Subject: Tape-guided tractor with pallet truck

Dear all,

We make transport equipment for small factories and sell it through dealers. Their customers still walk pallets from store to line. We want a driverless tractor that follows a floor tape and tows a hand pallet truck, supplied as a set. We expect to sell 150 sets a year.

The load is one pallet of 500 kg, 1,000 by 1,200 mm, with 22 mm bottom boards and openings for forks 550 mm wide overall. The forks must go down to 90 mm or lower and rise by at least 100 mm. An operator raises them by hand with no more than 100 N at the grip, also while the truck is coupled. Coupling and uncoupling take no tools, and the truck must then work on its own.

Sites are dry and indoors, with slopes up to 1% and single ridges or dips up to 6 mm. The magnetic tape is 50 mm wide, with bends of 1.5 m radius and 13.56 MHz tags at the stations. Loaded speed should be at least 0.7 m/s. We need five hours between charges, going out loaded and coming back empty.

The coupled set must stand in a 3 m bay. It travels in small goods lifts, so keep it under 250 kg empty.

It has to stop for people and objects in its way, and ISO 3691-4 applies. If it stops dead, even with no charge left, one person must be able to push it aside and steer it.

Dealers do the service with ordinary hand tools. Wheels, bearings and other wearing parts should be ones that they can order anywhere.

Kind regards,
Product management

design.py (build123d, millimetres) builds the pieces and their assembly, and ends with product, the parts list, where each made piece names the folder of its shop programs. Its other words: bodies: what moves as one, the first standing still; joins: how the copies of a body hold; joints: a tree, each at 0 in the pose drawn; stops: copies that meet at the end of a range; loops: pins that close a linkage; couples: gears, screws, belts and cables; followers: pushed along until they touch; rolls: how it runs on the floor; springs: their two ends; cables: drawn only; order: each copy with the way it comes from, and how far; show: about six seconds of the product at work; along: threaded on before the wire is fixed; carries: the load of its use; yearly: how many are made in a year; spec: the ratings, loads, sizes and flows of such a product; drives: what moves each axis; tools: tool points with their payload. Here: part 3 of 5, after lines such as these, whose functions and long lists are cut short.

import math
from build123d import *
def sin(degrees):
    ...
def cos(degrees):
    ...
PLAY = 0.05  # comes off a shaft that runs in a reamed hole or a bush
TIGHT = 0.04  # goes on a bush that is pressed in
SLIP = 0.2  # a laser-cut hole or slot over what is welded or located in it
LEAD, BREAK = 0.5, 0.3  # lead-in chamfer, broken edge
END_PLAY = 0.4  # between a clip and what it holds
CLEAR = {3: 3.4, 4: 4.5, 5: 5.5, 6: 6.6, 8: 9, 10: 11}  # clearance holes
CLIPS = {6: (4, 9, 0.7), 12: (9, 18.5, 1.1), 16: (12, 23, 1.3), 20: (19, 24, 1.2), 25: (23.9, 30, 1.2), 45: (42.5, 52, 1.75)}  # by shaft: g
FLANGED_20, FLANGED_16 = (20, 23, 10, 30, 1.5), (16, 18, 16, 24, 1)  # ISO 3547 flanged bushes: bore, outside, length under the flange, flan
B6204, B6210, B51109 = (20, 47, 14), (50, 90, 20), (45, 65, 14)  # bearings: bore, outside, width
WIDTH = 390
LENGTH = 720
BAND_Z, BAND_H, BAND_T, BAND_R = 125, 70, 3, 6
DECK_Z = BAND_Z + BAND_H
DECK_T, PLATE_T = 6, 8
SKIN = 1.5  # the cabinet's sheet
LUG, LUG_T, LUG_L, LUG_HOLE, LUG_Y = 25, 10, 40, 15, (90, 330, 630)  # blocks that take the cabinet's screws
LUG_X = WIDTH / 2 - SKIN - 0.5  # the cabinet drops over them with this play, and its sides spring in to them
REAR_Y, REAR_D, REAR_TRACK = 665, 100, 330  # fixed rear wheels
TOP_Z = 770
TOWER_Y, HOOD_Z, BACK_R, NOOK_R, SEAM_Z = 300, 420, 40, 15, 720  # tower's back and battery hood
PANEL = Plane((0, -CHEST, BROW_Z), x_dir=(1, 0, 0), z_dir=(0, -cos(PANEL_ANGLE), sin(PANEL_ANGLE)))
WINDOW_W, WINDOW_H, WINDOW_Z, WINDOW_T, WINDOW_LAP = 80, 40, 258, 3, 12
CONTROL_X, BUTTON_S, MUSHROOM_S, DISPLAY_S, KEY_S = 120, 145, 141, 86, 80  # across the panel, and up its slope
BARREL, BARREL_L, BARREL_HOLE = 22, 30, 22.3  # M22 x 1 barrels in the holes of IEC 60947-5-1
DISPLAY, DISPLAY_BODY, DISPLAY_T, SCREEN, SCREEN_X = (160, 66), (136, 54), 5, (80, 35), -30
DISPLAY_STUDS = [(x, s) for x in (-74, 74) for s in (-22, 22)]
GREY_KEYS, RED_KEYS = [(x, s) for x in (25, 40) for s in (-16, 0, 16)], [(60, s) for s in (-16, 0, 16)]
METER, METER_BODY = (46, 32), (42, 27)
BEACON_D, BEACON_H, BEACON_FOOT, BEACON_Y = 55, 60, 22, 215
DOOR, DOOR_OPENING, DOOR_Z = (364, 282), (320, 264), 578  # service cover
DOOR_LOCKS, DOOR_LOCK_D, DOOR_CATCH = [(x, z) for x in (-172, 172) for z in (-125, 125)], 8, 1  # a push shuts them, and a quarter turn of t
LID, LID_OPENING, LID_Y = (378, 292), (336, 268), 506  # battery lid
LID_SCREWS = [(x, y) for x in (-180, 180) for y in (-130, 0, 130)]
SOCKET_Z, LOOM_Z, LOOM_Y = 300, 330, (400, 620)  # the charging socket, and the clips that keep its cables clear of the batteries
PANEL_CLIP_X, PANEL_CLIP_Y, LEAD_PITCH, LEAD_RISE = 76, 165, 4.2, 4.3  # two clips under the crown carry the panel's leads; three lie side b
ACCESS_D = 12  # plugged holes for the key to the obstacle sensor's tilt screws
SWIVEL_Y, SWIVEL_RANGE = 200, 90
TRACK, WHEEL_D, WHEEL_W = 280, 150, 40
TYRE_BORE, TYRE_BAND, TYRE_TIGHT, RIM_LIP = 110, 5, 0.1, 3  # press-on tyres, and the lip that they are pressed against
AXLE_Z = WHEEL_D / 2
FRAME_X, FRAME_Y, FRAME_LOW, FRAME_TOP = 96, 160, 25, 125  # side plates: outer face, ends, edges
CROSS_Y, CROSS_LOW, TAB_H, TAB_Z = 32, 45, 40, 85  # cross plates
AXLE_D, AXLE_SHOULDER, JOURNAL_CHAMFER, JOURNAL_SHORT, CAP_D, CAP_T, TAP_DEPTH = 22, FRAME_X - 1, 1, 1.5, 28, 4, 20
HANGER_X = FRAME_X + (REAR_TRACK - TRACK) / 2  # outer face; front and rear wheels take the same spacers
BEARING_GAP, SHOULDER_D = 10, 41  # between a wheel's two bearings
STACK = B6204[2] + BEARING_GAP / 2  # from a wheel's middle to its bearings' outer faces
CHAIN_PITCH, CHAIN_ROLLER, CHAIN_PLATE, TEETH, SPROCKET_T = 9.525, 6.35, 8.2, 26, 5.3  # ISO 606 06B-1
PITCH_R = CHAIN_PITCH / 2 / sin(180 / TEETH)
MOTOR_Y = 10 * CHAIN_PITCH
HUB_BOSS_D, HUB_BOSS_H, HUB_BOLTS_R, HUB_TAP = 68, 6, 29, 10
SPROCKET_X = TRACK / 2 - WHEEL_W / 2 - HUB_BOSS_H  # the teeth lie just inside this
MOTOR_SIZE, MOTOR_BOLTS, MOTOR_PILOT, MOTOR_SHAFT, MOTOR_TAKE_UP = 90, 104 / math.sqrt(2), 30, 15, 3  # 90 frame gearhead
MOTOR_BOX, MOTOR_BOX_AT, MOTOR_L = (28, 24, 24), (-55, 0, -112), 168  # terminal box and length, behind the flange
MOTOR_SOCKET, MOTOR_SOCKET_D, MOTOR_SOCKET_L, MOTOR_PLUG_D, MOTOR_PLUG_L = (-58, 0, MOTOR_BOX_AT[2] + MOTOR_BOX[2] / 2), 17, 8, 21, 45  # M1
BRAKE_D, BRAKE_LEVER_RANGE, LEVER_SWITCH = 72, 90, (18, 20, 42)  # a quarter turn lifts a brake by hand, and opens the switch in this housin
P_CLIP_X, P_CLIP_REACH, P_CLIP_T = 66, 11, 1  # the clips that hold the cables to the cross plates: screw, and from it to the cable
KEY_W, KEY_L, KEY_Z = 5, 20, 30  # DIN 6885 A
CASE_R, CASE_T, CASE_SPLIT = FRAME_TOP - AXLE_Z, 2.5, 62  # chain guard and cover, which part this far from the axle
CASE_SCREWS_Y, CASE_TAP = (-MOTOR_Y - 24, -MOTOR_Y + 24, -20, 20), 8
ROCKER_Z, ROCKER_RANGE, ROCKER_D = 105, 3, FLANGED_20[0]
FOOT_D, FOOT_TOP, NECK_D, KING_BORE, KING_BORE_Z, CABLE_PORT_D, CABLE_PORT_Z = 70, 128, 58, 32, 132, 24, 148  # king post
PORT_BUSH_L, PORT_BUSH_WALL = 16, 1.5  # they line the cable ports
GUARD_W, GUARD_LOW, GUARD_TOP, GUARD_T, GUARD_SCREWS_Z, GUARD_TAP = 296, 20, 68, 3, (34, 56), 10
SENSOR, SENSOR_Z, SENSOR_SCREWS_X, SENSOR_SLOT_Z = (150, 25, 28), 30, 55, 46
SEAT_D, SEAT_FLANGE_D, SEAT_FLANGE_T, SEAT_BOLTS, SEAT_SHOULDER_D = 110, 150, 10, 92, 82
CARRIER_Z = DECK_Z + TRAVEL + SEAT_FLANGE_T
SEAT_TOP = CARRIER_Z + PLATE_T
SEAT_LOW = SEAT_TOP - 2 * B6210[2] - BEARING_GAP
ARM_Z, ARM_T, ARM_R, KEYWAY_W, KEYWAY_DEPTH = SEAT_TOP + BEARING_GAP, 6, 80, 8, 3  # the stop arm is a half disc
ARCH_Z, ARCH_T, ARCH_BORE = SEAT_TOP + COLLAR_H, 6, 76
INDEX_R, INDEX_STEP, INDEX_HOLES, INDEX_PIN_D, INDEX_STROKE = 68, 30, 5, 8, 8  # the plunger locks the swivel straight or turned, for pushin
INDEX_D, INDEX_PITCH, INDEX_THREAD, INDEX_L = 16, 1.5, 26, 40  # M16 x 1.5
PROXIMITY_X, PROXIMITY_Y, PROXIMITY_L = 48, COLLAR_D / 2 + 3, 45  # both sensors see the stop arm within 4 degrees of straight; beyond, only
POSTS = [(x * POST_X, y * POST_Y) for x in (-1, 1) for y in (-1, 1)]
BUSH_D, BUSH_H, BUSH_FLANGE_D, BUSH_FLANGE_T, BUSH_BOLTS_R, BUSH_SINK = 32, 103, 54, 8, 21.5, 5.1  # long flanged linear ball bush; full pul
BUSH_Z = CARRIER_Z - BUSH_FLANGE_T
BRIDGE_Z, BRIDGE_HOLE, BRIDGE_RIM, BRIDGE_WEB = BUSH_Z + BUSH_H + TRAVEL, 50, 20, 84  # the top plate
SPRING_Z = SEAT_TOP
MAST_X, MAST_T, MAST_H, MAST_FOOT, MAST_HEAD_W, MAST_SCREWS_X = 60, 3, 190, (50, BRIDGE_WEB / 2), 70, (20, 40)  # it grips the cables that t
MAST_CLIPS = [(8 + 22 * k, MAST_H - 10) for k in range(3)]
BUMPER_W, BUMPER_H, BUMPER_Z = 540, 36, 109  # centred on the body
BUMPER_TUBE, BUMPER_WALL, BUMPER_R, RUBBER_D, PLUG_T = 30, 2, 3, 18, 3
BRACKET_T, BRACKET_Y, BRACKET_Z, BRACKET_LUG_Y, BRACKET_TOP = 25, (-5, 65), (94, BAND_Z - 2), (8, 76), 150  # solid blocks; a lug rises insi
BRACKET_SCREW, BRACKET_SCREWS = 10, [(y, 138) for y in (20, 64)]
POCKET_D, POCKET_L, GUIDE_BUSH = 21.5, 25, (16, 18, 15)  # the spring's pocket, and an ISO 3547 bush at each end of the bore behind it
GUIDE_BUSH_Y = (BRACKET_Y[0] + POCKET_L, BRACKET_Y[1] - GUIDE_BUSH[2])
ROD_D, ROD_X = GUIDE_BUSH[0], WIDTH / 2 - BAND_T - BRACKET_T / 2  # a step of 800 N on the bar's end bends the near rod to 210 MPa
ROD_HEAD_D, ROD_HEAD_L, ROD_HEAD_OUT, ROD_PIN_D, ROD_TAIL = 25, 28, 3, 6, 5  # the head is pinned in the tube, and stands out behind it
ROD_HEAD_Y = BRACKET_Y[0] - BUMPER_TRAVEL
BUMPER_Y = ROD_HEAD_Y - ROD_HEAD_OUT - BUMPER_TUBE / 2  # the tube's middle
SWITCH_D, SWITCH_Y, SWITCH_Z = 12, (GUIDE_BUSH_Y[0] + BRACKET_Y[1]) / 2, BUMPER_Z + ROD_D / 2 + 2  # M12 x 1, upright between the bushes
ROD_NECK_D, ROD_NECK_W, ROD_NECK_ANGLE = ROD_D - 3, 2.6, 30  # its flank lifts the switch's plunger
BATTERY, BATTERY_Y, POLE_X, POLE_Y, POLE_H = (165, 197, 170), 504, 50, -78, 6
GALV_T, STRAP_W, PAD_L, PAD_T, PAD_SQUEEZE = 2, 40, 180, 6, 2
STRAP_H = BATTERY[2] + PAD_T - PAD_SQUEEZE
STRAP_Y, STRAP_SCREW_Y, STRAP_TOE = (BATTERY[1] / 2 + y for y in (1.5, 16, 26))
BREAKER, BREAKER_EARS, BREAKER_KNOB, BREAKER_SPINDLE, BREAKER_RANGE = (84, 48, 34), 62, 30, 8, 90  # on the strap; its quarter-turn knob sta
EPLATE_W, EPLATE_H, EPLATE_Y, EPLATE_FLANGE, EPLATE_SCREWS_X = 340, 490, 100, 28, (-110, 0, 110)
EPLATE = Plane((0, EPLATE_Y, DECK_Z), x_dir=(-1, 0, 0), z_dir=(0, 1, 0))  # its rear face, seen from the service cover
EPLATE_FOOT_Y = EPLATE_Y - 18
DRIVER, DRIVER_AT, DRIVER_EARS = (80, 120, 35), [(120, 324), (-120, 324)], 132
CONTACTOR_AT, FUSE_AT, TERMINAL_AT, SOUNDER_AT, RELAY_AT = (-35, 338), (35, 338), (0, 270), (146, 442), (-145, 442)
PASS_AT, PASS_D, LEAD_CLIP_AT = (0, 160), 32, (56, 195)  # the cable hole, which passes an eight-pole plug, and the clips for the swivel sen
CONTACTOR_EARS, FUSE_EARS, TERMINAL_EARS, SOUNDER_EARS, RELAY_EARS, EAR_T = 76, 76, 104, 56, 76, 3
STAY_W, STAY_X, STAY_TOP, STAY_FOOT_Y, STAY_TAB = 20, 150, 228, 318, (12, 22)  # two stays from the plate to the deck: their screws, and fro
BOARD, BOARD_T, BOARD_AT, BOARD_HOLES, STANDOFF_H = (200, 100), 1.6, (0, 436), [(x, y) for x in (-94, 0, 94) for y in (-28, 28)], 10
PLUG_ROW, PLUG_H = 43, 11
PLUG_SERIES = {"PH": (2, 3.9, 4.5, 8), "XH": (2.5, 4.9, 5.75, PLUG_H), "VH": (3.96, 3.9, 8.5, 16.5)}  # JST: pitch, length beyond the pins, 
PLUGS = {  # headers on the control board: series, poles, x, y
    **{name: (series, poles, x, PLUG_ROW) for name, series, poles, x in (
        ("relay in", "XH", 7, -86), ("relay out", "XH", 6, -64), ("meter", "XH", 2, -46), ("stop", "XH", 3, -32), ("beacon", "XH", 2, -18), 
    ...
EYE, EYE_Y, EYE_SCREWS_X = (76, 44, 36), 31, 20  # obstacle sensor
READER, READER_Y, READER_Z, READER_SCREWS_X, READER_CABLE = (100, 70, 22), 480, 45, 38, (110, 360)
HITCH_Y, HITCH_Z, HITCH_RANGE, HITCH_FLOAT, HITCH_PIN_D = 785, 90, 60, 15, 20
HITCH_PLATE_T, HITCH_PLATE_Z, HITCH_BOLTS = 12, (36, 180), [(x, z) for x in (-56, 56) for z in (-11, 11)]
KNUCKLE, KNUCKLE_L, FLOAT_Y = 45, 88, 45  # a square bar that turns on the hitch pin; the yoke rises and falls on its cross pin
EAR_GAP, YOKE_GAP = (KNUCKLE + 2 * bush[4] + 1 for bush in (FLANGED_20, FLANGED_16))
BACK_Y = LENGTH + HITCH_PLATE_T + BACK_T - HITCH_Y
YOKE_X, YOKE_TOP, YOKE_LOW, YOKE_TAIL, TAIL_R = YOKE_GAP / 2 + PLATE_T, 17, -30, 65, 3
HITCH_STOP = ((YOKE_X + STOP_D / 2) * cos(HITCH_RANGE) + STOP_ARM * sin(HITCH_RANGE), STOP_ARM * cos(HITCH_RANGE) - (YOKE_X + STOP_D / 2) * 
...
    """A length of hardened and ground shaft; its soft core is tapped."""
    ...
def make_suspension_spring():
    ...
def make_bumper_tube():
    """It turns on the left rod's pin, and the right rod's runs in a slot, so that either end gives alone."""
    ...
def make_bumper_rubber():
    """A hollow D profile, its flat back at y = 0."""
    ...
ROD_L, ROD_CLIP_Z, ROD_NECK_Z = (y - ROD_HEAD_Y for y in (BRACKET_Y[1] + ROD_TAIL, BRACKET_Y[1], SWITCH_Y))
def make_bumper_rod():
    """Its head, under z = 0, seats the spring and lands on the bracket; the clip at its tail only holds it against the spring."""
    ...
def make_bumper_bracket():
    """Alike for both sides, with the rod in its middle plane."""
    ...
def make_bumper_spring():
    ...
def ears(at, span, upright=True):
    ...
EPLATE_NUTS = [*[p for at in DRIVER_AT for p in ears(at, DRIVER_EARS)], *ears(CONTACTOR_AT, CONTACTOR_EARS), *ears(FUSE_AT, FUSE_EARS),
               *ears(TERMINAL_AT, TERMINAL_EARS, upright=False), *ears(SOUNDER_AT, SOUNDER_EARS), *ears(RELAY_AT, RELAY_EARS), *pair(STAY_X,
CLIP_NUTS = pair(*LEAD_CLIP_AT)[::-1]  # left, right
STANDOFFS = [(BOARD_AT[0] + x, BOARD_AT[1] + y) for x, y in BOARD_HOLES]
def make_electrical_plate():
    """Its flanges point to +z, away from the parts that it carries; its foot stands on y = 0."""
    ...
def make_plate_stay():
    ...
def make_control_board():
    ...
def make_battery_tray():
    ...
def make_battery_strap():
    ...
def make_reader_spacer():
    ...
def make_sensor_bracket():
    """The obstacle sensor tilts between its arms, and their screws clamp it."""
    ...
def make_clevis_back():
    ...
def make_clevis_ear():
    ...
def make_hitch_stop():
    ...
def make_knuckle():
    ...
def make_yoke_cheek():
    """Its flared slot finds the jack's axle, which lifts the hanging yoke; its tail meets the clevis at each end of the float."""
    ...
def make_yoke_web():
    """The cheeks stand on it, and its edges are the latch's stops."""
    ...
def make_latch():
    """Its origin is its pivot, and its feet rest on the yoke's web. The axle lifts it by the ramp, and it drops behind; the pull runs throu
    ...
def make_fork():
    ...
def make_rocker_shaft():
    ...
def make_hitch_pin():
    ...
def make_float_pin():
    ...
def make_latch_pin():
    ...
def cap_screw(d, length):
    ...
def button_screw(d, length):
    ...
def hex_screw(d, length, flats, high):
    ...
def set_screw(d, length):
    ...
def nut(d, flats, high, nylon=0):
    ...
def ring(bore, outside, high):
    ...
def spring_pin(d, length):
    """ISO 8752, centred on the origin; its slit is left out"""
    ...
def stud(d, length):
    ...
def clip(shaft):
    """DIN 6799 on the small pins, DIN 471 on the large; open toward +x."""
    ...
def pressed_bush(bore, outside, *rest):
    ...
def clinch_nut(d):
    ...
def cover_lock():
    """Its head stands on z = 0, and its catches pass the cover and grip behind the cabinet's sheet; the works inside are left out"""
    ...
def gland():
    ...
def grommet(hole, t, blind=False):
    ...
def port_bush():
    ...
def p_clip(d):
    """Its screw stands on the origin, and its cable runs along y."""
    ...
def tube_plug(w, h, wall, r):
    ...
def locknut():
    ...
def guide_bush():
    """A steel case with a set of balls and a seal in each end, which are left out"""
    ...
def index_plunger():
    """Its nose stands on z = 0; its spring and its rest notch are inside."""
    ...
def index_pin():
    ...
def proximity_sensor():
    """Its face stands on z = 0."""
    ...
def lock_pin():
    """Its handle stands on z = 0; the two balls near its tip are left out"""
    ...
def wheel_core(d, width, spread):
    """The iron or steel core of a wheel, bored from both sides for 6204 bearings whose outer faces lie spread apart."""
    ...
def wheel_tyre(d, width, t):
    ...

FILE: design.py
# Bought units of the drive

def gearmotor():
    """Gearhead, motor and brake behind the flange at z = 0. The hand release's switch sits on the brake and is wired to the box, whose socket points to +z."""
    with BuildPart() as part:
        for z, size, r, length in ((0, MOTOR_SIZE, 8, 62), (-62, MOTOR_SIZE - 4, 16, 68)):
            with BuildSketch(Plane.XY.offset(z)):
                RectangleRounded(size, size, r)
            extrude(amount=-length)
        Cylinder(BRAKE_D / 2, MOTOR_L, align=UNDER_Z)
        fillet(rims(part, BRAKE_D, -MOTOR_L), 4)
        with Locations((0, 0, -MOTOR_L)):
            Cylinder((10 + PLAY) / 2, 15, align=ON_Z, mode=CUT)
        Cylinder(MOTOR_PILOT / 2, 4, align=ON_Z)
        with Locations(MOTOR_BOX_AT):
            Box(*MOTOR_BOX)
        with Locations(MOTOR_SOCKET):
            Cylinder(MOTOR_SOCKET_D / 2, MOTOR_SOCKET_L, align=ON_Z)
        with Locations((-BRAKE_D / 2 - 6, 0, 4 - MOTOR_L)):
            Box(*LEVER_SWITCH, align=ON_Z)
        with Locations(square(MOTOR_BOLTS)):
            Hole(6 / 2, 16)
        Cylinder((MOTOR_SHAFT + PLAY) / 2, 60, mode=CUT)
        with Locations((0, 0, -25)):
            Cylinder(13, 10.2, mode=CUT)
    return part.part


def motor_plug():
    """Its coupling nut stands on z = 0; the keyed insert is left out"""
    with BuildPart() as part:
        Cylinder(MOTOR_PLUG_D / 2, 18, align=ON_Z)
        Cylinder(MOTOR_SOCKET_D / 2, MOTOR_PLUG_L, align=ON_Z)
        chamfer(rims(part, MOTOR_SOCKET_D, MOTOR_PLUG_L), 3)
        Cylinder(MOTOR_SOCKET_D / 2, MOTOR_SOCKET_L + 1, align=ON_Z, mode=CUT)
    return part.part


def gearmotor_shaft():
    with BuildPart() as part:
        with Locations((0, 0, -30)):
            Cylinder(MOTOR_SHAFT / 2, 72, align=ON_Z)
        with Locations((0, 0, -25)):
            Cylinder(12.5, 10)
        with BuildSketch(Plane.YZ.offset(MOTOR_SHAFT / 2 - 3)):
            with Locations((0, KEY_Z)):
                SlotOverall(KEY_L, KEY_W, rotation=90)
        extrude(amount=KEY_W, mode=CUT)
    return part.part


def brake_lever():
    """Its spindle leaves the brake at z = 0, and passes the free slot of the far side plate."""
    with BuildPart() as part:
        with BuildSketch(Plane.XY.offset(-24)):
            add(link(36, 8, 5), rotation=-90)
        extrude(amount=-8)
        with Locations((0, 0, -24)):
            Cylinder(10 / 2, 24 + 15, align=ON_Z)
    return part.part


def shaft_key():
    with BuildPart() as part:
        with BuildSketch(Plane.YZ):
            SlotOverall(KEY_L, KEY_W, rotation=90)
        extrude(amount=KEY_W)
    return part.part


def sprocket(hub_d, hub_h, bore, keyed):
    """Teeth under z = 0, hub above."""
    with BuildPart() as part:
        with BuildSketch():
            Circle(PITCH_R + 2.2)
            with PolarLocations(PITCH_R, TEETH):
                add(outline([(4, -4.3), (4, 4.3), (-3.3, 2.85, 2.9), (-3.3, -2.85, 2.9)]), mode=CUT)
        extrude(amount=-SPROCKET_T)
        Cylinder(hub_d / 2, hub_h, align=ON_Z)
        Hole(bore / 2)
        if keyed:
            Box(MOTOR_SHAFT / 2 + 2.3, KEY_W, 4 * hub_h, align=(Align.MIN, Align.CENTER, Align.CENTER), mode=CUT)
            with Locations(Plane.XZ * Pos(0, hub_h / 2)):
                Cylinder(5 / 2, hub_d, align=ON_Z, mode=CUT)
        else:
            with PolarLocations(HUB_BOLTS_R, 4):
                Hole(CLEAR[5] / 2)
    return part.part


def chain():
    """46 links round the wheel's sprocket at the origin and the motor's toward -y; the link plates are two endless bands"""
    half, run = TEETH // 2, round(MOTOR_Y / CHAIN_PITCH)
    side = [(PITCH_R * cos(180 * k / half), PITCH_R * sin(180 * k / half)) for k in range(half)] + [(-PITCH_R, -CHAIN_PITCH * k) for k in range(run)]
    rollers = [*side, *[(-x, -MOTOR_Y - y) for x, y in side]]
    with BuildPart() as part:
        with BuildSketch(Plane.XY.offset(3.05), Plane.XY.offset(-5.45)):
            with Locations((0, -MOTOR_Y / 2)):
                SlotCenterToCenter(MOTOR_Y, 2 * PITCH_R + CHAIN_PLATE, rotation=90)
                SlotCenterToCenter(MOTOR_Y, 2 * PITCH_R - CHAIN_PLATE, rotation=90, mode=CUT)
        extrude(amount=2.4)
        with Locations(rollers):
            Cylinder(CHAIN_ROLLER / 2, 6.1)
            Cylinder(3.28 / 2, 12.5)
    return part.part


def guide_sensor():
    """Its back lies on y = 0 and its sensing face on z = 0."""
    with BuildPart() as part:
        Box(*SENSOR, align=(Align.CENTER, Align.MAX, Align.MIN))
        chamfer(part.edges().group_by(Axis.Y)[0], 2)
        with Locations((0, -SENSOR[1] / 2, SENSOR[2])):
            Cylinder(6, 8, align=ON_Z)
        with Locations([Pos(*p) * Rot(-90, 0, 0) for p in pair(SENSOR_SCREWS_X, 0, SENSOR[2] / 2)]):
            Hole(4 / 2, 10)
    return part.part


# Bought controls and electrics

def barrel(head_d, head_h, pocket_d=0):
    """A panel control: its head stands on z = 0, its threaded barrel and plug hang under it."""
    with BuildPart() as part:
        Cylinder(head_d / 2, head_h, align=ON_Z)
        chamfer(rims(part, head_d, head_h), 1)
        Cylinder(BARREL / 2, BARREL_L - 12, align=UNDER_Z)
        with BuildSketch():
            RectangleRounded(15, 12, 2)
        extrude(amount=-BARREL_L)
        if pocket_d:
            with Locations((0, 0, head_h)):
                Hole(pocket_d / 2, 3)
    return part.part


def knob(d, high, round_off, stem_d=0, stem_h=0):
    with BuildPart() as part:
        with Locations((0, 0, stem_h)):
            Cylinder(d / 2, high, align=ON_Z)
        fillet(rims(part, d, stem_h + high), round_off)
        if stem_d:
            Cylinder(stem_d / 2, stem_h, align=ON_Z)
    return part.part


def switch_key():
    with BuildPart() as part:
        Cylinder(14 / 2, 3, align=ON_Z)
        with BuildSketch(Plane.YZ):
            add(mirrored([(4, 3), (4, 7), (11, 11, 3), (11, 24, 8)]))
            with Locations((0, 19)):
                Circle(2, mode=CUT)
        extrude(amount=1, both=True)
    return part.part


def display():
    with BuildPart() as part:
        with BuildSketch():
            RectangleRounded(*DISPLAY, 3)
        extrude(amount=DISPLAY_T)
        chamfer(part.edges().group_by(Axis.Z)[-1], 1)
        with BuildSketch():
            RectangleRounded(*DISPLAY_BODY, 1)
        extrude(amount=-30)
        with Locations((0, 0, -30)):
            Box(32, 14, 12, align=UNDER_Z)  # D-sub 9 plug
        with Locations(DISPLAY_STUDS):
            Cylinder(4 / 2, 8, align=UNDER_Z)
        with Locations((SCREEN_X, 0, DISPLAY_T)):
            Box(*SCREEN, 2, align=UNDER_Z, mode=CUT)
    return part.part


def tile(w, h, t, r=0):
    with BuildPart() as part:
        Box(w, h, t, align=ON_Z)
        if r:
            fillet(part.edges().filter_by(Axis.Z), r)
    return part.part


def meter():
    with BuildPart() as part:
        with BuildSketch():
            RectangleRounded(*METER, 2)
        extrude(amount=3)
        with Locations((0, 0, 3)):
            Box(METER[0] - 10, METER[1] - 12, 0.6, align=UNDER_Z, mode=CUT)
        with BuildSketch():
            RectangleRounded(*METER_BODY, 1)
        extrude(amount=-20)
        with BuildSketch(Plane.XZ):
            x = METER_BODY[0] / 2
            add(mirrored([(x + 0.8, -SKIN), (x, -SKIN - 6)]))  # its two barbs
        extrude(amount=4, both=True)
    return part.part


def boxed(size, span, plugs, upright=True, fins=0):
    """A case on a foot with two screw ears; plugs: (x, y, w, h) on its top."""
    w, h, t = size
    with BuildPart() as part:
        with BuildSketch():
            RectangleRounded(*((min(w, 30), span + 12) if upright else (span + 12, min(h, 30))), 3)
            with Locations(ears((0, 0), span, upright)):
                Circle(CLEAR[4] / 2, mode=CUT)
        extrude(amount=EAR_T)
        with BuildSketch():
            RectangleRounded(w, h, 3)
        extrude(amount=t)
        if fins:
            with Locations((0, 0, t)), GridLocations(8, 0, fins, 1):
                Box(4, h / 2, 6, align=UNDER_Z, mode=CUT)
        for x, y, a, b in plugs:
            with Locations((x, y, t)):
                Box(a, b, PLUG_H, align=ON_Z)
    return part.part


def breaker():
    """Its two terminals face the batteries' inner poles."""
    with BuildPart() as part:
        add(boxed(BREAKER, BREAKER_EARS, []))
        with BuildSketch(Plane.XZ.offset(BREAKER[1] / 2)):
            with Locations(pair(*BREAKER_POLE)):
                Circle(6)
        extrude(amount=4)
        with Locations((0, 0, BREAKER[2])):
            Hole(12 / 2, BREAKER_SPINDLE)
        with Locations((0, 0, BREAKER[2] - BREAKER_SPINDLE)):
            Cylinder(16 / 2, 3, align=ON_Z, mode=CUT)
    return part.part


def breaker_knob():
    """A collar keeps its spindle in the case."""
    with BuildPart() as part:
        add(knob(BREAKER_KNOB, 8, 2, 12, BREAKER_SPINDLE + 10))
        Cylinder(16 / 2, 3, align=ON_Z)
        with BuildSketch(Plane.XY.offset(BREAKER_SPINDLE + 18)):
            SlotOverall(BREAKER_KNOB - 5, 8, rotation=90)
        extrude(amount=12)
    return part.part


BREAKER_POLE = (BATTERY[0] / 2 - POLE_X, 10)
DRIVER_PLUGS = {"phases": (26, 46, 14, 10), "halls": (26, -46, 10, 8), "power": (0, -46, 22, 14), "control": (-22, 46, 23, 8)}
CONTACTOR, CONTACTOR_PLUGS = (48, 60, 52), {"in": (12, 16, 14, 14), "out": (12, -16, 14, 14), "coil": (-13, 16, 14, 8)}
RELAY, RELAY_PLUGS = (45, 60, 70), {"in": (0, 20, 32, 8), "out": (0, -20, 32, 8)}
FUSES, FUSE_PLUGS = (44, 60, 30), {"in": (10, -18, 14, 14), "main": (-10, 18, 14, 14), "logic": (12, 18, 10, 10), "charge": (-10, -18, 10, 10)}
TERMINALS, TERMINAL_PLUGS = (90, 30, 30), {name: (x, 0, 11, 16) for name, x in (("right", -35), ("plus", -21), ("minus", -7), ("charge", 7), ("logic", 21), ("left", 35))}
SOUNDER, SOUNDER_PLUGS = (40, 40, 22), {"in": (0, 10, 8, 6)}


def board_plug(series, poles):
    """The soldered header and its pluggable housing are one piece"""
    pitch, ends, width, height = PLUG_SERIES[series]
    return tile(pitch * (poles - 1) + ends, width, height)


def battery():
    with BuildPart() as part:
        Box(*BATTERY, align=ON_Z)
        fillet(part.edges().filter_by(Axis.Z), 6)
        chamfer(part.edges().group_by(Axis.Z)[-1], 2)
        with Locations(pair(POLE_X, POLE_Y, BATTERY[2])):
            Cylinder(8, POLE_H, align=ON_Z)
        with Locations(pair(POLE_X, POLE_Y, BATTERY[2] + POLE_H)):
            Hole(6 / 2, 12)
    return part.part


def cable_lug():
    """Its ring lies on z = 0, and its barrel points to -y."""
    with BuildPart() as part:
        with BuildSketch():
            with Locations((0, -5)):
                SlotOverall(24, 14, rotation=90)
            Circle(6.4 / 2, mode=CUT)
        extrude(amount=2)
        with BuildSketch(Plane.XZ.offset(10)):
            with Locations((0, 4.5)):
                Circle(4.5)
        extrude(amount=14)
    return part.part


def pole_boot():
    """It grips the battery's pole, and covers the lug and its screw."""
    with BuildPart() as part:
        with BuildSketch(Plane.XY.offset(1 - POLE_H)):
            add(mirrored([(10, -23), (10, 10, 9)]))
        extrude(amount=POLE_H + 10.5)
        fillet(part.edges().group_by(Axis.Z)[-1], 1.5)
        with BuildSketch(Plane.XY.offset(9.5)):
            Circle(8 - SLIP)
            Rectangle(14.2, 30, align=(Align.CENTER, Align.MAX))
        extrude(amount=-20, mode=CUT)
    return part.part


def cable_clip():
    with BuildPart() as part:
        Box(20, 20, 2, align=ON_Z)
        with BuildSketch(Plane.XZ):
            add(strip([(-7, 2), (-7, 6.5, 2), (7, 6.5, 2), (7, 2)], 1.2))
        extrude(amount=4, both=True)
    return part.part


def obstacle_sensor():
    with BuildPart() as part:
        Box(*EYE)
        fillet(part.edges().filter_by(Axis.Y), 4)
        with Locations([Plane.XZ.offset(EYE[1] / 2) * Pos(x, 0) for x in (-20, 20)]):
            Hole(11, 2)  # sender and receiver
        with Locations((0, 10, EYE[2] / 2)):
            Cylinder(5, 8, align=ON_Z)
        with Locations(Pos(EYE[0] / 2, 0, 0) * Rot(0, 90, 0), Pos(-EYE[0] / 2, 0, 0) * Rot(0, -90, 0)):
            Hole(4 / 2, 9)
    return part.part


def card_reader():
    with BuildPart() as part:
        Box(*READER, align=ON_Z)
        fillet(part.edges().filter_by(Axis.Z), 8)
        with Locations((0, -15, READER[2])):
            Cylinder(6, 10, align=ON_Z)
        with Locations(pair(READER_SCREWS_X, 0)):
            Hole(CLEAR[6] / 2)
    return part.part


PLUNGER_D, PLUNGER_L, SWITCH_THREAD, SWITCH_L = 6, 14, 42, 52


def bumper_switch():
    """Its nose stands on z = 0; the plunger leaves toward -z."""
    with BuildPart() as part:
        Cylinder(SWITCH_D / 2, SWITCH_L, align=ON_Z)
        with BuildSketch(Plane.XY.offset(SWITCH_THREAD)):
            RegularPolygon(14 / 2, 6, major_radius=False)
        extrude(amount=5)
        Cylinder((PLUNGER_D + PLAY) / 2, PLUNGER_L, align=ON_Z, mode=CUT)
    return part.part


def plunger():
    """Its round tip stands on z = 0."""
    with BuildPart() as part:
        with Locations((0, 0, PLUNGER_D / 2)):
            Sphere(PLUNGER_D / 2)
            Cylinder(PLUNGER_D / 2, PLUNGER_L - PLUNGER_D / 2, align=ON_Z)
    return part.part


# The jack's hydraulic unit: heights from the floor

def pump():
    """Steering post, valve block, tank and ram cylinder, piston barrel, and the ears and stop bar for the tiller."""
    block_top, floor = PUMP_Z + BLOCK_H, RAM_TOP - RAM_L + FORK_LOW - FORK_Z
    with BuildPart() as part:
        with Locations((0, 0, HITCH_Z - 24)):
            Cylinder((B51109[0] - PLAY) / 2, PUMP_Z - HITCH_Z + 24, align=ON_Z)
        chamfer(part.edges().group_by(Axis.Z)[0], 2)
        with BuildSketch(Plane.XY.offset(PUMP_Z)):
            Circle(TANK_D / 2)
        extrude(amount=TANK_TOP - PUMP_Z)
        fillet(rims(part, TANK_D, TANK_TOP), 6)
        with BuildSketch(Plane.XY.offset(PUMP_Z)):
            add(mirrored([(BLOCK_W / 2, PISTON_Y - BLOCK_W / 2, 20), (BLOCK_W / 2, 0)]))
        extrude(amount=BLOCK_H)
        with Locations((0, PISTON_Y, block_top)):
            Cylinder(26 / 2, 70, align=ON_Z)
        with BuildSketch(*[Plane.YZ.offset(s * (EAR_X + EAR_W / 2)) for s in (-1, 1)]):
            with Locations((TILLER_Y, TILLER_Z)):
                add(outline([(-17, -17, 15), (-17, 14, 10), (STEM / 2, 45), (STOP_BAR[0], 45), (45, 0), (80, -5), (80, -70), (60, -70)]))
                Circle(TILLER_PIN_D / 2, mode=CUT)
        extrude(amount=EAR_W / 2, both=True)
        with Locations((0, TILLER_Y + STEM / 2, TILLER_Z + STOP_BAR[1])):
            Box(2 * EAR_X, STOP_BAR[0] - STEM / 2, 45 - STOP_BAR[1], align=(Align.CENTER, Align.MIN, Align.MIN))
        with Locations(Pos(EAR_X + EAR_W / 2, TILLER_Y, TILLER_Z) * Rot(FAIRLEAD_LEAN, 0, 0)):
            Hole(EAR_PIN_D / 2, 75)
        with Locations((0, 0, floor)):
            Cylinder((RAM_D + PLAY) / 2, TANK_TOP, align=ON_Z, mode=CUT)
            Cylinder(RAM_D / 2 + 3, FORK_HIGH - FORK_LOW + RAM_COLLAR, align=ON_Z, mode=CUT)
        with Locations((0, PISTON_Y, block_top + 70)):
            Hole((PISTON_D + PLAY) / 2, 95)
        with Locations((0, TILLER_Y, block_top)):
            Hole((8 + PLAY) / 2, 25)
        with Locations((0, TILLER_Y, block_top - 25)):
            Cylinder(6, RELEASE_TRAVEL + 3, align=ON_Z, mode=CUT)
        with Locations((0, 0, HITCH_Z)):
            Cylinder(JACK_AXLE_D / 2, TANK_D, rotation=(0, 90, 0), mode=CUT)
            Cylinder(AXLE_PIN_D / 2, TANK_D, rotation=(90, 0, 0), mode=CUT)
        with BuildSketch(Plane.XY.offset(THRUST_Z - END_PLAY)):
            Circle(B51109[0] / 2)
            Circle(CLIPS[B51109[0]][0] / 2, mode=CUT)
        extrude(amount=-groove_width(B51109[0]), mode=CUT)
    return part.part


def ram():
    with BuildPart() as part:
        with Locations((0, 0, RAM_TOP - RAM_L)):
            Cylinder(RAM_D / 2, RAM_L, align=ON_Z)
            Cylinder(RAM_D / 2 + 2.5, RAM_COLLAR, align=ON_Z)
        with BuildSketch(Plane.XY.offset(SOCKET_Z0 + SOCKET_SCREW_Z)):
            Circle(RAM_D / 2)
            Circle(RAM_D / 2 - 4, mode=CUT)
        extrude(amount=3.6, both=True, mode=CUT)
        with Locations((0, 0, BALL_Z)):
            Sphere(BALL_D / 2, mode=CUT)
    return part.part


def piston():
    """Its shoulder, at z = 0, bears the cap."""
    with BuildPart() as part:
        Cylinder(PISTON_D / 2, 100, align=UNDER_Z)
        Cylinder((PISTON_END_D - SLIP) / 2, PISTON_END_L - 1, align=ON_Z)
        chamfer(rims(part, PISTON_END_D - SLIP, PISTON_END_L - 1), LEAD)
    return part.part


def ball(d):
    with BuildPart() as part:
        Sphere(d / 2)
    return part.part


def release_pin():
    """Its first 3 mm are idle; at half travel the pump runs free, and at full travel the ram sinks."""
    with BuildPart() as part:
        Cylinder(8 / 2, 45, align=ON_Z)
        Cylinder(5.5, 3, align=ON_Z)
        with Locations((0, 0, 45)):
            Hole(5 / 2, 2 * ADJUSTER_IN)
        with Locations(pair(4, 0, 45)):
            Box(1, 8, 6, align=UNDER_Z, mode=CUT)  # spanner flats
    return part.part


def chain_adjuster():
    """An M5 bolt whose flat eye is no wider than the chain."""
    with BuildPart() as part:
        Cylinder(5 / 2, ADJUSTER_L - 9, align=ON_Z)
        with BuildSketch(Plane.YZ):
            with Locations((0, ADJUSTER_L - 6)):
                SlotOverall(12, RELEASE_CHAIN_W, rotation=90)
            with Locations((0, ADJUSTER_L - RELEASE_CHAIN_W / 2)):
                Circle(3 / 2, mode=CUT)
        extrude(amount=1.25, both=True)
    return part.part


def detent():
    """An M8 ball plunger; its nose stands on z = 0."""
    with BuildPart() as part:
        Cylinder(8 / 2, 16, align=ON_Z)
        Cylinder((DETENT_BALL + PLAY) / 2, DETENT_BALL, align=ON_Z, mode=CUT)
        with BuildSketch(Plane.XY.offset(16)):
            RegularPolygon(4 / 2, 6, major_radius=False)
        extrude(amount=-3, mode=CUT)
    return part.part


# Places

TO_X, TO_Y, TO_FRONT, DOWN = Rot(0, 90, 0), Rot(-90, 0, 0), Rot(90, 0, 0), Rot(180, 0, 0)
ACROSS = TO_X * Rot(0, 0, 90)  # a pin along x, its clips open toward +y
SIDES = (-1, 1)
HALVES = (Rot(0, 0, 180), Rot(0, 0, 0))  # left and right are alike, turned about the upright
UNIT, HITCH, JACK = Pos(0, SWIVEL_Y, 0), Pos(0, HITCH_Y, HITCH_Z), Pos(0, JACK_Y, 0)
BRACKETS = [Pos(s * ROD_X, 0, 0) for s in SIDES]
BUMPER, ROD_PINS = Pos(0, BUMPER_Y, BUMPER_Z), [Pos(*p) for p in pair(ROD_X, BUMPER_Y, BUMPER_Z)]
ROD_HEADS = [Pos(*p) * TO_Y for p in pair(ROD_X, ROD_HEAD_Y, BUMPER_Z)]
DRIVE_WHEELS = [UNIT * half * Pos(TRACK / 2, 0, AXLE_Z) * TO_X for half in HALVES]
REAR_WHEELS = [Pos(0, REAR_Y, 0) * half * Pos(REAR_TRACK / 2, 0, REAR_D / 2) * TO_X for half in HALVES]
JACK_WHEELS = [JACK * half * Pos(JACK_WHEEL_X, 0, HITCH_Z) * TO_X for half in HALVES]
WHEELS = [*DRIVE_WHEELS, *REAR_WHEELS, *JACK_WHEELS]
MOTORS = [UNIT * half * Pos(FRAME_X - PLATE_T, -MOTOR_Y, AXLE_Z) * TO_X for half in HALVES]
PINIONS = [UNIT * half * Pos(SPROCKET_X, -MOTOR_Y, AXLE_Z) * TO_X for half in HALVES]
PINION_HUB_D, PINION_HUB_H = 34, 14
BRAKE_LEVERS = [m * Pos(0, 0, -MOTOR_L) for m in MOTORS]
P_CLIPS = [*[UNIT * half * Pos(P_CLIP_X, -CROSS_Y - PLATE_T / 2, FRAME_TOP) for half in HALVES], UNIT * Pos(-P_CLIP_X, -CROSS_Y - PLATE_T / 2, FRAME_TOP) * HALVES[0]]  # motors, guide sensor
MAST = UNIT * Pos(MAST_X, 0, BRIDGE_Z + DECK_T)
HEAD_CLIPS = [MAST * Plane((0, y, z), x_dir=(0, 1, 0), z_dir=(-1, 0, 0)).location for y, z in (MAST_CLIPS[2], MAST_CLIPS[1], MAST_CLIPS[0])]  # motors, guide sensor
LEAD_CLIPS = [EPLATE * Pos(*p) * half for p, half in zip(CLIP_NUTS, reversed(HALVES))]
PANEL_CLIPS = [Pos(*p) * DOWN for p in pair(PANEL_CLIP_X, PANEL_CLIP_Y, TOP_Z - SKIN)]
INDEX, PROXIMITIES = UNIT * Pos(0, INDEX_R, ARCH_Z), [UNIT * Pos(*p) for p in pair(PROXIMITY_X, PROXIMITY_Y, ARCH_Z)]
CASES = [UNIT * half * Pos(FRAME_X, 0, AXLE_Z) for half in HALVES]
LOCK = HITCH * Pos(LATCH_X + LATCH_T, YOKE_L - LATCH_L - LOCK_ARM, 0) * TO_X
POST_PLACES = [UNIT * Pos(*p) for p in POSTS]
POST_ENDS = [p * end for end in (Pos(0, 0, DECK_Z - DECK_T) * DOWN, Pos(0, 0, BRIDGE_Z + DECK_T)) for p in POST_PLACES]
COVER_HOLES = [Pos(x, LID_Y + y, HOOD_Z) for x, y in LID_SCREWS]
DOOR_HOLES = [Pos(x, TOWER_Y, DOOR_Z + z) * TO_Y for x, z in DOOR_LOCKS]
START, STOP, MUSHROOM, KEY = (PANEL * Pos(*p) for p in ((-CONTROL_X, BUTTON_S), (CONTROL_X, BUTTON_S), (0, MUSHROOM_S), (-CONTROL_X, KEY_S)))
TEXT, GAUGE, BEACON, CHARGE = PANEL * Pos(0, DISPLAY_S), PANEL * Pos(CONTROL_X, KEY_S), Pos(0, BEACON_Y, TOP_Z), Pos(0, LENGTH, SOCKET_Z) * TO_Y
BOARD_PLACE = EPLATE * Pos(*BOARD_AT, STANDOFF_H - GALV_T)
BATTERIES = [Pos(s * BATTERY[0] / 2, BATTERY_Y, DECK_Z + GALV_T) for s in SIDES]
POLES = [b * Pos(s * POLE_X, POLE_Y, BATTERY[2] + POLE_H) * HALVES[s * b.position.X > 0] for b in BATTERIES for s in SIDES]  # the inner lugs point back, to the breaker
STRAP_TOP = Pos(0, BATTERY_Y, DECK_Z + STRAP_H + 2 * GALV_T)
BREAKER_STUDS = [STRAP_TOP * Pos(*p) for p in ears((0, 0), BREAKER_EARS)]
SWITCHES = [Pos(*p) for p in pair(ROD_X, SWITCH_Y, SWITCH_Z)]
FRAME = JACK * Pos(0, 0, FORK_Z)

FORKS = [FRAME * Pos(s * FORK_X, 0, 0) for s in SIDES]
ROCKER = JACK * Pos(0, SHAFT_Y, SHAFT_Z) * Rot(ROCKER_ANGLE, 0, 0)
RODS = [JACK * Pos(s * FORK_X, *CRANK_PIN) * Rot(ROD_ANGLE, 0, 0) * Pos(0, ROD_SPAN / 2, 0) for s in SIDES]
ROD_ENDS = [rod * half for rod in RODS for half in reversed(HALVES)]
ARMS = [JACK * Pos(s * FORK_X, PIVOT_Y, PIVOT_Z) * Rot(-ROLLER_ANGLE, 0, 0) for s in SIDES]
ROLLERS = [JACK * Pos(s * FORK_X, ROLLER_Y, ROLLER_D / 2) * ACROSS for s in SIDES]
TILLER = JACK * Pos(0, TILLER_Y, TILLER_Z)
DETENT = TILLER * Pos(DETENT_AT[0], FINGER_T / 2, DETENT_AT[1]) * TO_Y  # on the lever's rear face
PULL_EYE = TILLER * Pos(EYE_AT[0], -FINGER_T / 2, EYE_AT[1])  # on its front face
PULL = PULL_EYE * Pos(0, -PULL_SCREW[1] / 2, 0) * Rot(0, PULL_LEAN, 0)
FORK_PINS = [JACK * Pos(s * FORK_X, PIVOT_Y, PIVOT_Z) * half for s, half in zip(SIDES, HALVES)]  # +x points outward
BEARINGS = [*[w * Pos(0, 0, z) for w in WHEELS for z in (-STACK, BEARING_GAP / 2)], *[r * Pos(0, 0, z) for r in ROLLERS for z in (-ROLLER_W / 2, ROLLER_W / 2 - B6204[2])]]
PIN_PLACES = {
    "Rocker shaft": [UNIT * Pos(0, 0, ROCKER_Z) * TO_Y], "Hitch pin": [HITCH], "Lever pin": [TILLER * Pos(FINGER_X, 0, FINGER_Z) * TO_Y],
    "Float pin": [HITCH * Pos(0, FLOAT_Y, 0) * ACROSS], "Latch pin": [HITCH * Pos(0, YOKE_L - LATCH_L, 0) * ACROSS],
    "Torsion shaft": [JACK * Pos(0, SHAFT_Y, SHAFT_Z) * ACROSS], "Roller axle": ROLLERS, "Tiller pin": [TILLER * ACROSS], "Cam pin": [TILLER * Pos(0, *CAM) * ACROSS],
    "Link pin": [JACK * Pos(s * x, *yz) * ACROSS for x, yz in ((THRUST_X + PIN_GRIP / 2, (0, THRUST_PIN_Z)), (FORK_X, CRANK_PIN), (FORK_X, LEVER_PIN)) for s in SIDES],
    "Nose pin": [JACK * Pos(s * FORK_X, NOSE_ROLLER_Y, NOSE_ROLLER_Z) * ACROSS for s in SIDES]}


def at(places, piece):
    return [place * piece for place in places]


def clips(name):
    d, grip = PINS[name]
    return at([p * end * Pos(0, 0, grip / 2 + END_PLAY) for p in PIN_PLACES[name] for end in (DOWN, Pos())], clip(d))


def both_ends(place, length, bush_length):
    """Where two bushes lie flush in the ends of a tube that is centred on place."""
    return [place * Pos(0, 0, -length / 2), place * Pos(0, 0, length / 2 - bush_length)]


def plugs(*kind):
    return at([BOARD_PLACE * Pos(x, y, BOARD_T) for series, poles, x, y in PLUGS.values() if (series, poles) == kind], board_plug(*kind))


if __name__ == "__main__":
    assembly = Compound(children=[
        Pos(0, 0, DECK_Z) * make_deck(),  # Deck-1
        Pos(0, 0, BAND_Z) * make_front_band(),  # Front band-1
        Pos(0, LENGTH, BAND_Z) * Rot(0, 0, 180) * make_rear_band(),  # Rear band-1
        *at([Pos(0, y, DECK_Z) * half * Pos(-LUG_X, 0, 0) for half in reversed(HALVES) for y in LUG_Y], make_lug()),  # Lug
        *at([Pos(s * (HANGER_X - PLATE_T / 2), REAR_Y, REAR_D / 2) for s in SIDES], make_hanger()),  # Hanger
        Pos(-AXLE_TUBE_L / 2, REAR_Y, REAR_D / 2) * TO_X * make_axle_tube(),  # Axle tube-1
        Pos(0, LENGTH, HITCH_Z) * make_hitch_plate(),  # Hitch plate-1
        *at([Pos(x, y, DECK_Z) for x, y in DECK_GLANDS], gland()),  # Cable gland

        *at([Pos(s * (WIDTH - SKIN) / 2, 0, 0) for s in SIDES], make_cabinet_side()),  # Cabinet side
        Pos() * make_cabinet_front(),  # Cabinet front-1
        Pos() * make_cabinet_back(),  # Cabinet back-1
        *at([Pos(0, y, DECK_Z + LUG_HOLE) * half * Pos(WIDTH / 2, 0, 0) * TO_X for half in HALVES for y in LUG_Y], button_screw(6, 10)),  # Cabinet screw
        Pos(0, TOWER_Y, DOOR_Z) * Rot(0, 0, 180) * TO_FRONT * make_service_cover(),  # Service cover-1
        Pos(0, LID_Y, HOOD_Z) * make_battery_lid(),  # Battery lid-1
        *at([p * Pos(0, 0, -SKIN) * DOWN for p in COVER_HOLES], clinch_nut(5)),  # Cover nut
        *at([p * Pos(0, 0, SKIN) for p in COVER_HOLES], button_screw(5, 6)),  # Cover screw
        *at([p * Pos(0, 0, SKIN) for p in DOOR_HOLES], cover_lock()),  # Cover lock
        Pos(0, SKIN, WINDOW_Z) * TO_Y * make_window(),  # Window-1
        *at([START, STOP], barrel(28, 5, 19)),  # Button
        START * Pos(0, 0, 2) * knob(19, 5, 1.5),  # Start cap-1
        STOP * Pos(0, 0, 2) * knob(19, 5, 1.5),  # Stop cap-1
        MUSHROOM * barrel(29, 7, 16),  # Emergency stop-1
        MUSHROOM * Pos(0, 0, 4) * knob(32, 9, 6, 16, 7),  # Mushroom-1
        KEY * barrel(30, 7, 14),  # Key switch-1
        KEY * Pos(0, 0, 4) * switch_key(),  # Switch key-1
        BEACON * barrel(BEACON_D, BEACON_FOOT),  # Beacon-1
        BEACON * Pos(0, 0, BEACON_FOOT) * knob(BEACON_D - 2, BEACON_H - BEACON_FOOT, 10),  # Beacon lens-1
        CHARGE * barrel(30, 6, 18),  # Charging socket-1
        *at([p * Pos(0, 0, -SKIN) * DOWN for p in (START, STOP, MUSHROOM, KEY, BEACON, CHARGE)], nut(BARREL, 26, 4)),  # Panel nut
        TEXT * display(),  # Display-1
        TEXT * Pos(SCREEN_X, 0, DISPLAY_T - 2) * tile(*SCREEN, 1.5),  # Screen-1
        *at([TEXT * Pos(x, s, DISPLAY_T) for x, s in GREY_KEYS], tile(11, 12, 1, 2)),  # Cursor key
        *at([TEXT * Pos(x, s, DISPLAY_T) for x, s in RED_KEYS], tile(15, 12, 1, 2)),  # Function key
        *at([TEXT * Pos(x, s, -SKIN) * DOWN for x, s in DISPLAY_STUDS], nut(4, 7, 3.2)),  # Display nut
        GAUGE * meter(),  # Battery meter-1
        *at([*[Pos(SKIN - WIDTH / 2, y, LOOM_Z) * TO_X for y in LOOM_Y], *PANEL_CLIPS], cable_clip()),  # Cable clip
        *at([Pos(0, EYE_Y, WINDOW_Z) * half * Pos(WIDTH / 2, 0, 0) * TO_X for half in HALVES], grommet(ACCESS_D, SKIN, blind=True)),  # Access plug

        *at([UNIT * Pos(s * (FRAME_X - PLATE_T / 2), 0, 0) for s in SIDES], make_side_plate()),  # Side plate
        *at([UNIT * Pos(0, s * (CROSS_Y + PLATE_T / 2), 0) for s in SIDES], make_cross_plate()),  # Cross plate
        *at([UNIT * half * Pos(0, CROSS_Y, ROCKER_Z) * TO_FRONT for half in HALVES], pressed_bush(*FLANGED_20)),  # Rocker bush
        UNIT * make_king_post(),  # King post-1
        *at([UNIT * half * Pos(NECK_D / 2 + 1 - PORT_BUSH_L, 0, CABLE_PORT_Z) * TO_X for half in HALVES], port_bush()),  # Port bush
        *at(PIN_PLACES["Rocker shaft"], make_rocker_shaft()),  # Rocker shaft
        *clips("Rocker shaft"),  # Rocker shaft clip
        UNIT * Pos(0, 0, AXLE_Z) * TO_X * make_wheel_axle(),  # Wheel axle-1
        Pos(0, REAR_Y, REAR_D / 2) * TO_X * make_rear_axle(),  # Rear axle-1
        *at([w * Pos(0, 0, FRAME_X - TRACK / 2) for w in WHEELS[:4]], make_axle_spacer()),  # Axle spacer
        *at(BEARINGS, ring(B6204[0], 28.6, B6204[2])),  # Wheel bearing inner
        *at(BEARINGS, ring(29.2, *B6204[1:])),  # Wheel bearing outer
        *at([w * Pos(0, 0, -BEARING_GAP / 2) for w in WHEELS], make_bearing_spacer()),  # Bearing spacer
        *at([*[w * Pos(0, 0, STACK) for w in WHEELS], *POST_ENDS], make_end_cap()),  # End cap
        *at([w * Pos(0, 0, STACK + CAP_T) for w in WHEELS], button_screw(8, 20)),  # Wheel screw
        *at(DRIVE_WHEELS, make_drive_hub()),  # Drive hub
        *at(DRIVE_WHEELS, wheel_tyre(WHEEL_D, WHEEL_W, (WHEEL_D - TYRE_BORE) / 2 - TYRE_BAND)),  # Drive tyre
        *at([w * Pos(0, 0, -WHEEL_W / 2) for w in DRIVE_WHEELS], ring(TYRE_BORE, TYRE_BORE + 2 * TYRE_BAND, WHEEL_W)),  # Tyre band
        *at([w * Pos(0, 0, SPROCKET_X - TRACK / 2) for w in DRIVE_WHEELS], sprocket(B6204[1] - PLAY, HUB_BOSS_H, 36, keyed=False)),  # Wheel sprocket
        *at([w * Rot(0, 0, 90 * k) * Pos(HUB_BOLTS_R, 0, SPROCKET_X - SPROCKET_T - TRACK / 2) * DOWN for w in DRIVE_WHEELS for k in range(4)], cap_screw(5, 12)),  # Sprocket screw
        *at(MOTORS, gearmotor()),  # Gearmotor
        *at(MOTORS, gearmotor_shaft()),  # Gearmotor shaft
        *at(BRAKE_LEVERS, brake_lever()),  # Brake lever
        *at([m * Pos(*MOTOR_SOCKET) for m in MOTORS], motor_plug()),  # Motor plug
        *at([*P_CLIPS[:2], *HEAD_CLIPS[:2]], p_clip(8)),  # Motor cable clip
        *at([P_CLIPS[2], HEAD_CLIPS[2], *LEAD_CLIPS], p_clip(5)),  # Sensor cable clip
        *at([p * Pos(0, 0, 2 * P_CLIP_T) for p in (*P_CLIPS, *HEAD_CLIPS, *LEAD_CLIPS)], button_screw(4, 8)),  # Clip screw
        *at([m * Pos(x, y, PLATE_T) for m in MOTORS for x, y in square(MOTOR_BOLTS)], ring(6.4, 12, 1.6)),  # Motor washer
        *at([m * Pos(x, y, PLATE_T + 1.6) for m in MOTORS for x, y in square(MOTOR_BOLTS)], hex_screw(6, 20, 10, 4)),  # Motor screw
        *at([m * Pos(MOTOR_SHAFT / 2 - 3, 0, KEY_Z) for m in MOTORS], shaft_key()),  # Shaft key
        *at(PINIONS, sprocket(PINION_HUB_D, PINION_HUB_H, MOTOR_SHAFT, keyed=True)),  # Motor sprocket
        *at([p * Pos(0, -MOTOR_SHAFT / 2 - 8, PINION_HUB_H / 2) * TO_FRONT for p in PINIONS], set_screw(5, 8)),  # Sprocket set screw
        *at([w * Pos(0, 0, SPROCKET_X - SPROCKET_T / 2 - TRACK / 2) for w in DRIVE_WHEELS], chain()),  # Chain
        *at(CASES, make_chain_guard()),  # Chain guard
        *at(CASES, make_chain_cover()),  # Chain cover
        *at([c * Pos(-PLATE_T / 2, y, CASE_R + CASE_T) for c in CASES for y in CASE_SCREWS_Y], button_screw(4, 8)),  # Chain guard screw
        UNIT * Pos(0, -FRAME_Y, 0) * make_guard(),  # Guard-1
        *at([UNIT * Pos(*p) * TO_FRONT for z in GUARD_SCREWS_Z for p in pair(FRAME_X - PLATE_T / 2, -FRAME_Y - GUARD_T, z)], button_screw(4, 10)),  # Guard screw
        UNIT * Pos(0, -FRAME_Y - GUARD_T, SENSOR_Z) * guide_sensor(),  # Guide sensor-1
        *at([UNIT * Pos(*p) * TO_Y for p in pair(SENSOR_SCREWS_X, -FRAME_Y, SENSOR_Z + SENSOR[2] / 2)], button_screw(4, 10)),  # Guide sensor screw

        UNIT * make_swivel_seat(),  # Swivel seat-1
        *at([UNIT * Pos(0, 0, z) for z in (SEAT_LOW, SEAT_TOP - B6210[2])], ring(B6210[0], 62, B6210[2])),  # Swivel bearing inner
        *at([UNIT * Pos(0, 0, z) for z in (SEAT_LOW, SEAT_TOP - B6210[2])], ring(62.6, *B6210[1:])),  # Swivel bearing outer
        *at([UNIT * Pos(0, 0, z) for z in (SEAT_LOW + B6210[2], SEAT_TOP)], make_swivel_spacer()),  # Swivel spacer
        UNIT * Pos(0, 0, ARM_Z) * make_stop_arm(),  # Stop arm-1
        UNIT * Pos(0, 0, ARM_Z + ARM_T) * locknut(),  # Locknut-1
        UNIT * Pos(0, 0, CARRIER_Z) * make_carrier(),  # Carrier-1
        *at([UNIT * Pos(x, y, SEAT_TOP) for x, y in square(SEAT_BOLTS)], cap_screw(8, 16)),  # Seat screw
        *at([UNIT * Pos(x, y, SEAT_TOP) for x, y in COLLARS], make_stop_collar()),  # Stop collar
        UNIT * Pos(*COLLARS[0], ARCH_Z) * cap_screw(8, 25),  # Collar screw-1
        UNIT * Pos(0, 0, ARCH_Z) * make_swivel_arch(),  # Swivel arch-1
        *at([UNIT * Pos(x, y, ARCH_Z + ARCH_T) for x, y in COLLARS[1:]], cap_screw(8, 35)),  # Arch screw
        INDEX * index_plunger(),  # Index plunger-1
        INDEX * index_pin(),  # Index pin-1
        INDEX * Pos(0, 0, ARCH_T) * nut(INDEX_D, 24, 8),  # Index nut-1
        *at(PROXIMITIES, proximity_sensor()),  # Swivel sensor
        *at([p * Pos(0, 0, BUSH_Z) for p in POST_PLACES], guide_bush()),  # Guide bush
        *at([p * Pos(x, y, BUSH_Z + BUSH_SINK) * DOWN for p in POST_PLACES for x, y in BUSH_BOLTS], cap_screw(5, 10)),  # Bush screw
        *at([p * Pos(0, 0, (DECK_Z + BRIDGE_Z) / 2) for p in POST_PLACES], make_guide_post()),  # Guide post
        *at([p * Pos(0, 0, SPRING_Z) for p in POST_PLACES], make_suspension_spring()),  # Suspension spring
        UNIT * Pos(0, 0, BRIDGE_Z) * make_top_plate(),  # Top plate-1
        UNIT * Pos(0, 0, BRIDGE_Z + DECK_T) * grommet(BRIDGE_HOLE, DECK_T),  # Swivel grommet-1
        *at([p * Pos(0, 0, CAP_T) for p in POST_ENDS], cap_screw(8, 25)),  # Post screw
        MAST * make_cable_mast(),  # Cable mast-1
        *at([MAST * Pos(u, MAST_FOOT[1] / 2, MAST_T) for u in MAST_SCREWS_X], cap_screw(6, 10)),  # Mast screw
        *at(REAR_WHEELS, wheel_core(REAR_D - 24, WHEEL_W, 2 * STACK)),  # Rear wheel
        *at(REAR_WHEELS, wheel_tyre(REAR_D, WHEEL_W, 12)),  # Rear tyre

        BUMPER * make_bumper_tube(),  # Bumper tube-1
        BUMPER * Pos(0, -BUMPER_TUBE / 2, 0) * make_bumper_rubber(),  # Bumper rubber-1
        *at([BUMPER * half * Pos(BUMPER_W / 2 - PLUG_T, 0, 0) * TO_X for half in HALVES], tube_plug(BUMPER_TUBE, BUMPER_TUBE, BUMPER_WALL, BUMPER_R)),  # Bumper plug
        *at(ROD_HEADS, make_bumper_rod()),  # Bumper rod
        *at(ROD_PINS, spring_pin(ROD_PIN_D, BUMPER_TUBE)),  # Bumper pin
        *at([p * Pos(0, 0, ROD_CLIP_Z) * Rot(0, 0, -90) for p in ROD_HEADS], clip(ROD_D)),  # Bumper clip
        *at(ROD_HEADS, make_bumper_spring()),  # Bumper spring
        *at(BRACKETS, make_bumper_bracket()),  # Bumper bracket
        *at([Pos(0, y, z) * half * Pos(WIDTH / 2, 0, 0) * TO_X for half in HALVES for y, z in BRACKET_SCREWS], button_screw(BRACKET_SCREW, 20)),  # Bracket screw
        *at([b * Pos(0, y, BUMPER_Z) * TO_Y for b in BRACKETS for y in GUIDE_BUSH_Y], ring(ROD_D, GUIDE_BUSH[1] + TIGHT, GUIDE_BUSH[2])),  # Bumper bush
        *at(SWITCHES, bumper_switch()),  # Bumper switch
        *at([b * Pos(0, SWITCH_Y, BUMPER_Z + ROD_NECK_D / 2) for b in BRACKETS], plunger()),  # Switch plunger
        *at([*[b * Pos(0, SWITCH_Y, BRACKET_TOP) for b in BRACKETS], *[p * Pos(0, 0, ARCH_T) for p in PROXIMITIES]], nut(SWITCH_D, 17, 4)),  # Switch nut

        Pos(0, EPLATE_Y, DECK_Z) * TO_FRONT * make_electrical_plate(),  # Electrical plate-1
        *at([Pos(x, EPLATE_FOOT_Y, DECK_Z + GALV_T) for x in EPLATE_SCREWS_X], cap_screw(6, 8)),  # Plate screw
        EPLATE * Pos(*PASS_AT) * grommet(PASS_D, GALV_T),  # Plate grommet-1
        *at([Pos(*p) for p in pair(STAY_X, 0, DECK_Z)], make_plate_stay()),  # Plate stay

        *at([Pos(*p) for p in pair(STAY_X, STAY_FOOT_Y, DECK_Z + EAR_T)], cap_screw(6, 10)),  # Stay screw
        *at([EPLATE * Pos(*p) for p in DRIVER_AT], boxed(DRIVER, DRIVER_EARS, DRIVER_PLUGS.values(), fins=8)),  # Motor driver
        EPLATE * Pos(*CONTACTOR_AT) * boxed(CONTACTOR, CONTACTOR_EARS, CONTACTOR_PLUGS.values()),  # Contactor-1
        EPLATE * Pos(*FUSE_AT) * boxed(FUSES, FUSE_EARS, FUSE_PLUGS.values()),  # Fuse box-1
        EPLATE * Pos(*TERMINAL_AT) * boxed(TERMINALS, TERMINAL_EARS, TERMINAL_PLUGS.values(), upright=False),  # Terminal block-1
        EPLATE * Pos(*SOUNDER_AT) * boxed(SOUNDER, SOUNDER_EARS, SOUNDER_PLUGS.values()),  # Sounder-1
        EPLATE * Pos(*RELAY_AT) * boxed(RELAY, RELAY_EARS, RELAY_PLUGS.values()),  # Safety relay-1
        *at([EPLATE * Pos(x, y, -GALV_T) * DOWN for x, y in EPLATE_NUTS + CLIP_NUTS], clinch_nut(4)),  # Gear nut
        *at([EPLATE * Pos(x, y, EAR_T) for x, y in EPLATE_NUTS], cap_screw(4, 8)),  # Gear screw
        *at([EPLATE * Pos(x, y, -GALV_T) for x, y in STANDOFFS], ring(3, 4.2, STANDOFF_H)),  # Standoff
        BOARD_PLACE * make_control_board(),  # Control board-1
        *at([BOARD_PLACE * Pos(x, y, BOARD_T) for x, y in BOARD_HOLES], cap_screw(3, 6)),  # Board screw
        *plugs("XH", 2),  # Two-pole plug
        *plugs("XH", 3),  # Three-pole plug
        *plugs("XH", 4),  # Four-pole plug
        *plugs("XH", 5),  # Five-pole plug
        *plugs("XH", 6),  # Six-pole plug
        *plugs("XH", 7),  # Seven-pole plug
        *plugs("XH", 8),  # Eight-pole plug
        *plugs("PH", 2),  # Two-pole PH plug
        *plugs("PH", 4),  # Four-pole PH plug
        *plugs("PH", 5),  # Five-pole PH plug
        *plugs("PH", 6),  # Six-pole PH plug
        *plugs("PH", 8),  # Eight-pole PH plug
        *plugs("VH", 2),  # Two-pole VH plug
        *plugs("VH", 4),  # Four-pole VH plug
        Pos(0, BATTERY_Y, DECK_Z) * make_battery_tray(),  # Battery tray-1
        *at(BATTERIES, battery()),  # Battery
        Pos(0, BATTERY_Y, DECK_Z + GALV_T) * make_battery_strap(),  # Battery strap-1
        Pos(0, BATTERY_Y, DECK_Z + GALV_T + STRAP_H - PAD_T) * tile(STRAP_W, PAD_L, PAD_T),  # Strap pad-1
        *at([Pos(0, BATTERY_Y + s * STRAP_SCREW_Y, DECK_Z + 2 * GALV_T) for s in SIDES], cap_screw(6, 10)),  # Strap screw
        *at([p * Pos(0, 0, -GALV_T) for p in BREAKER_STUDS], stud(4, 10)),  # Breaker stud
        STRAP_TOP * breaker(),  # Battery breaker-1
        STRAP_TOP * Pos(0, 0, BREAKER[2] - BREAKER_SPINDLE) * breaker_knob(),  # Breaker knob-1
        *at([p * Pos(0, 0, EAR_T) for p in BREAKER_STUDS], nut(4, 7, 3.2)),  # Breaker nut
        *at(POLES, cable_lug()),  # Cable lug
        *at([p * Pos(0, 0, 2) for p in POLES], cap_screw(6, 12)),  # Pole screw
        *at(POLES, pole_boot()),  # Pole boot
        Pos(0, EYE_Y, DECK_Z) * make_sensor_bracket(),  # Sensor bracket-1
        *at([Pos(*p) for p in pair(EYE_SCREWS_X, EYE_Y, DECK_Z + GALV_T)], cap_screw(6, 8)),  # Sensor bracket screw
        Pos(0, EYE_Y, WINDOW_Z) * obstacle_sensor(),  # Obstacle sensor-1
        *at([Pos(0, EYE_Y, WINDOW_Z) * half * Pos(EYE[0] / 2 + GALV_T, 0, 0) * TO_X for half in HALVES], cap_screw(4, 10)),  # Tilt screw
        Pos(0, READER_Y, READER_Z) * card_reader(),  # Card reader-1
        *at([Pos(*p) for p in pair(READER_SCREWS_X, READER_Y, READER_Z + READER[2])], make_reader_spacer()),  # Reader spacer
        *at([Pos(*p) * DOWN for p in pair(READER_SCREWS_X, READER_Y, READER_Z)], cap_screw(6, 150)),  # Reader screw

        HITCH * make_clevis_back(),  # Clevis back-1
        *at([HITCH * Pos(0, 0, s * (EAR_GAP + PLATE_T) / 2) for s in SIDES], make_clevis_ear()),  # Clevis ear
        *at([HITCH * Pos(*p) for p in pair(*HITCH_STOP)], make_hitch_stop()),  # Hitch stop
        *at([HITCH * Pos(x, BACK_Y, z) * TO_Y for x, z in HITCH_BOLTS], cap_screw(10, 20)),  # Hitch bolt
        *at(PIN_PLACES["Hitch pin"], make_hitch_pin()),  # Hitch pin
        *clips("Hitch pin"),  # Hitch pin clip
        HITCH * make_knuckle(),  # Knuckle-1
        *at([HITCH * end * Pos(0, 0, KNUCKLE / 2) for end in (DOWN, Pos())], pressed_bush(*FLANGED_20)),  # Hitch bush
        *at([PIN_PLACES["Float pin"][0] * end * Pos(0, 0, KNUCKLE / 2) for end in (DOWN, Pos())], pressed_bush(*FLANGED_16)),  # Float bush
        *at(PIN_PLACES["Float pin"], make_float_pin()),  # Float pin
        *clips("Float pin"),  # Float pin clip
        *at([HITCH * Pos(s * (YOKE_X - PLATE_T / 2), 0, 0) for s in SIDES], make_yoke_cheek()),  # Yoke cheek
        HITCH * Pos(0, 0, YOKE_LOW) * make_yoke_web(),  # Yoke web-1
        HITCH * Pos(0, YOKE_L - LATCH_L, 0) * make_latch(),  # Latch-1
        *at(PIN_PLACES["Latch pin"], make_latch_pin()),  # Latch pin
        *clips("Latch pin"),  # Latch pin clip
        LOCK * lock_pin(),  # Lock pin-1

        *at(FORKS, make_fork()),  # Fork
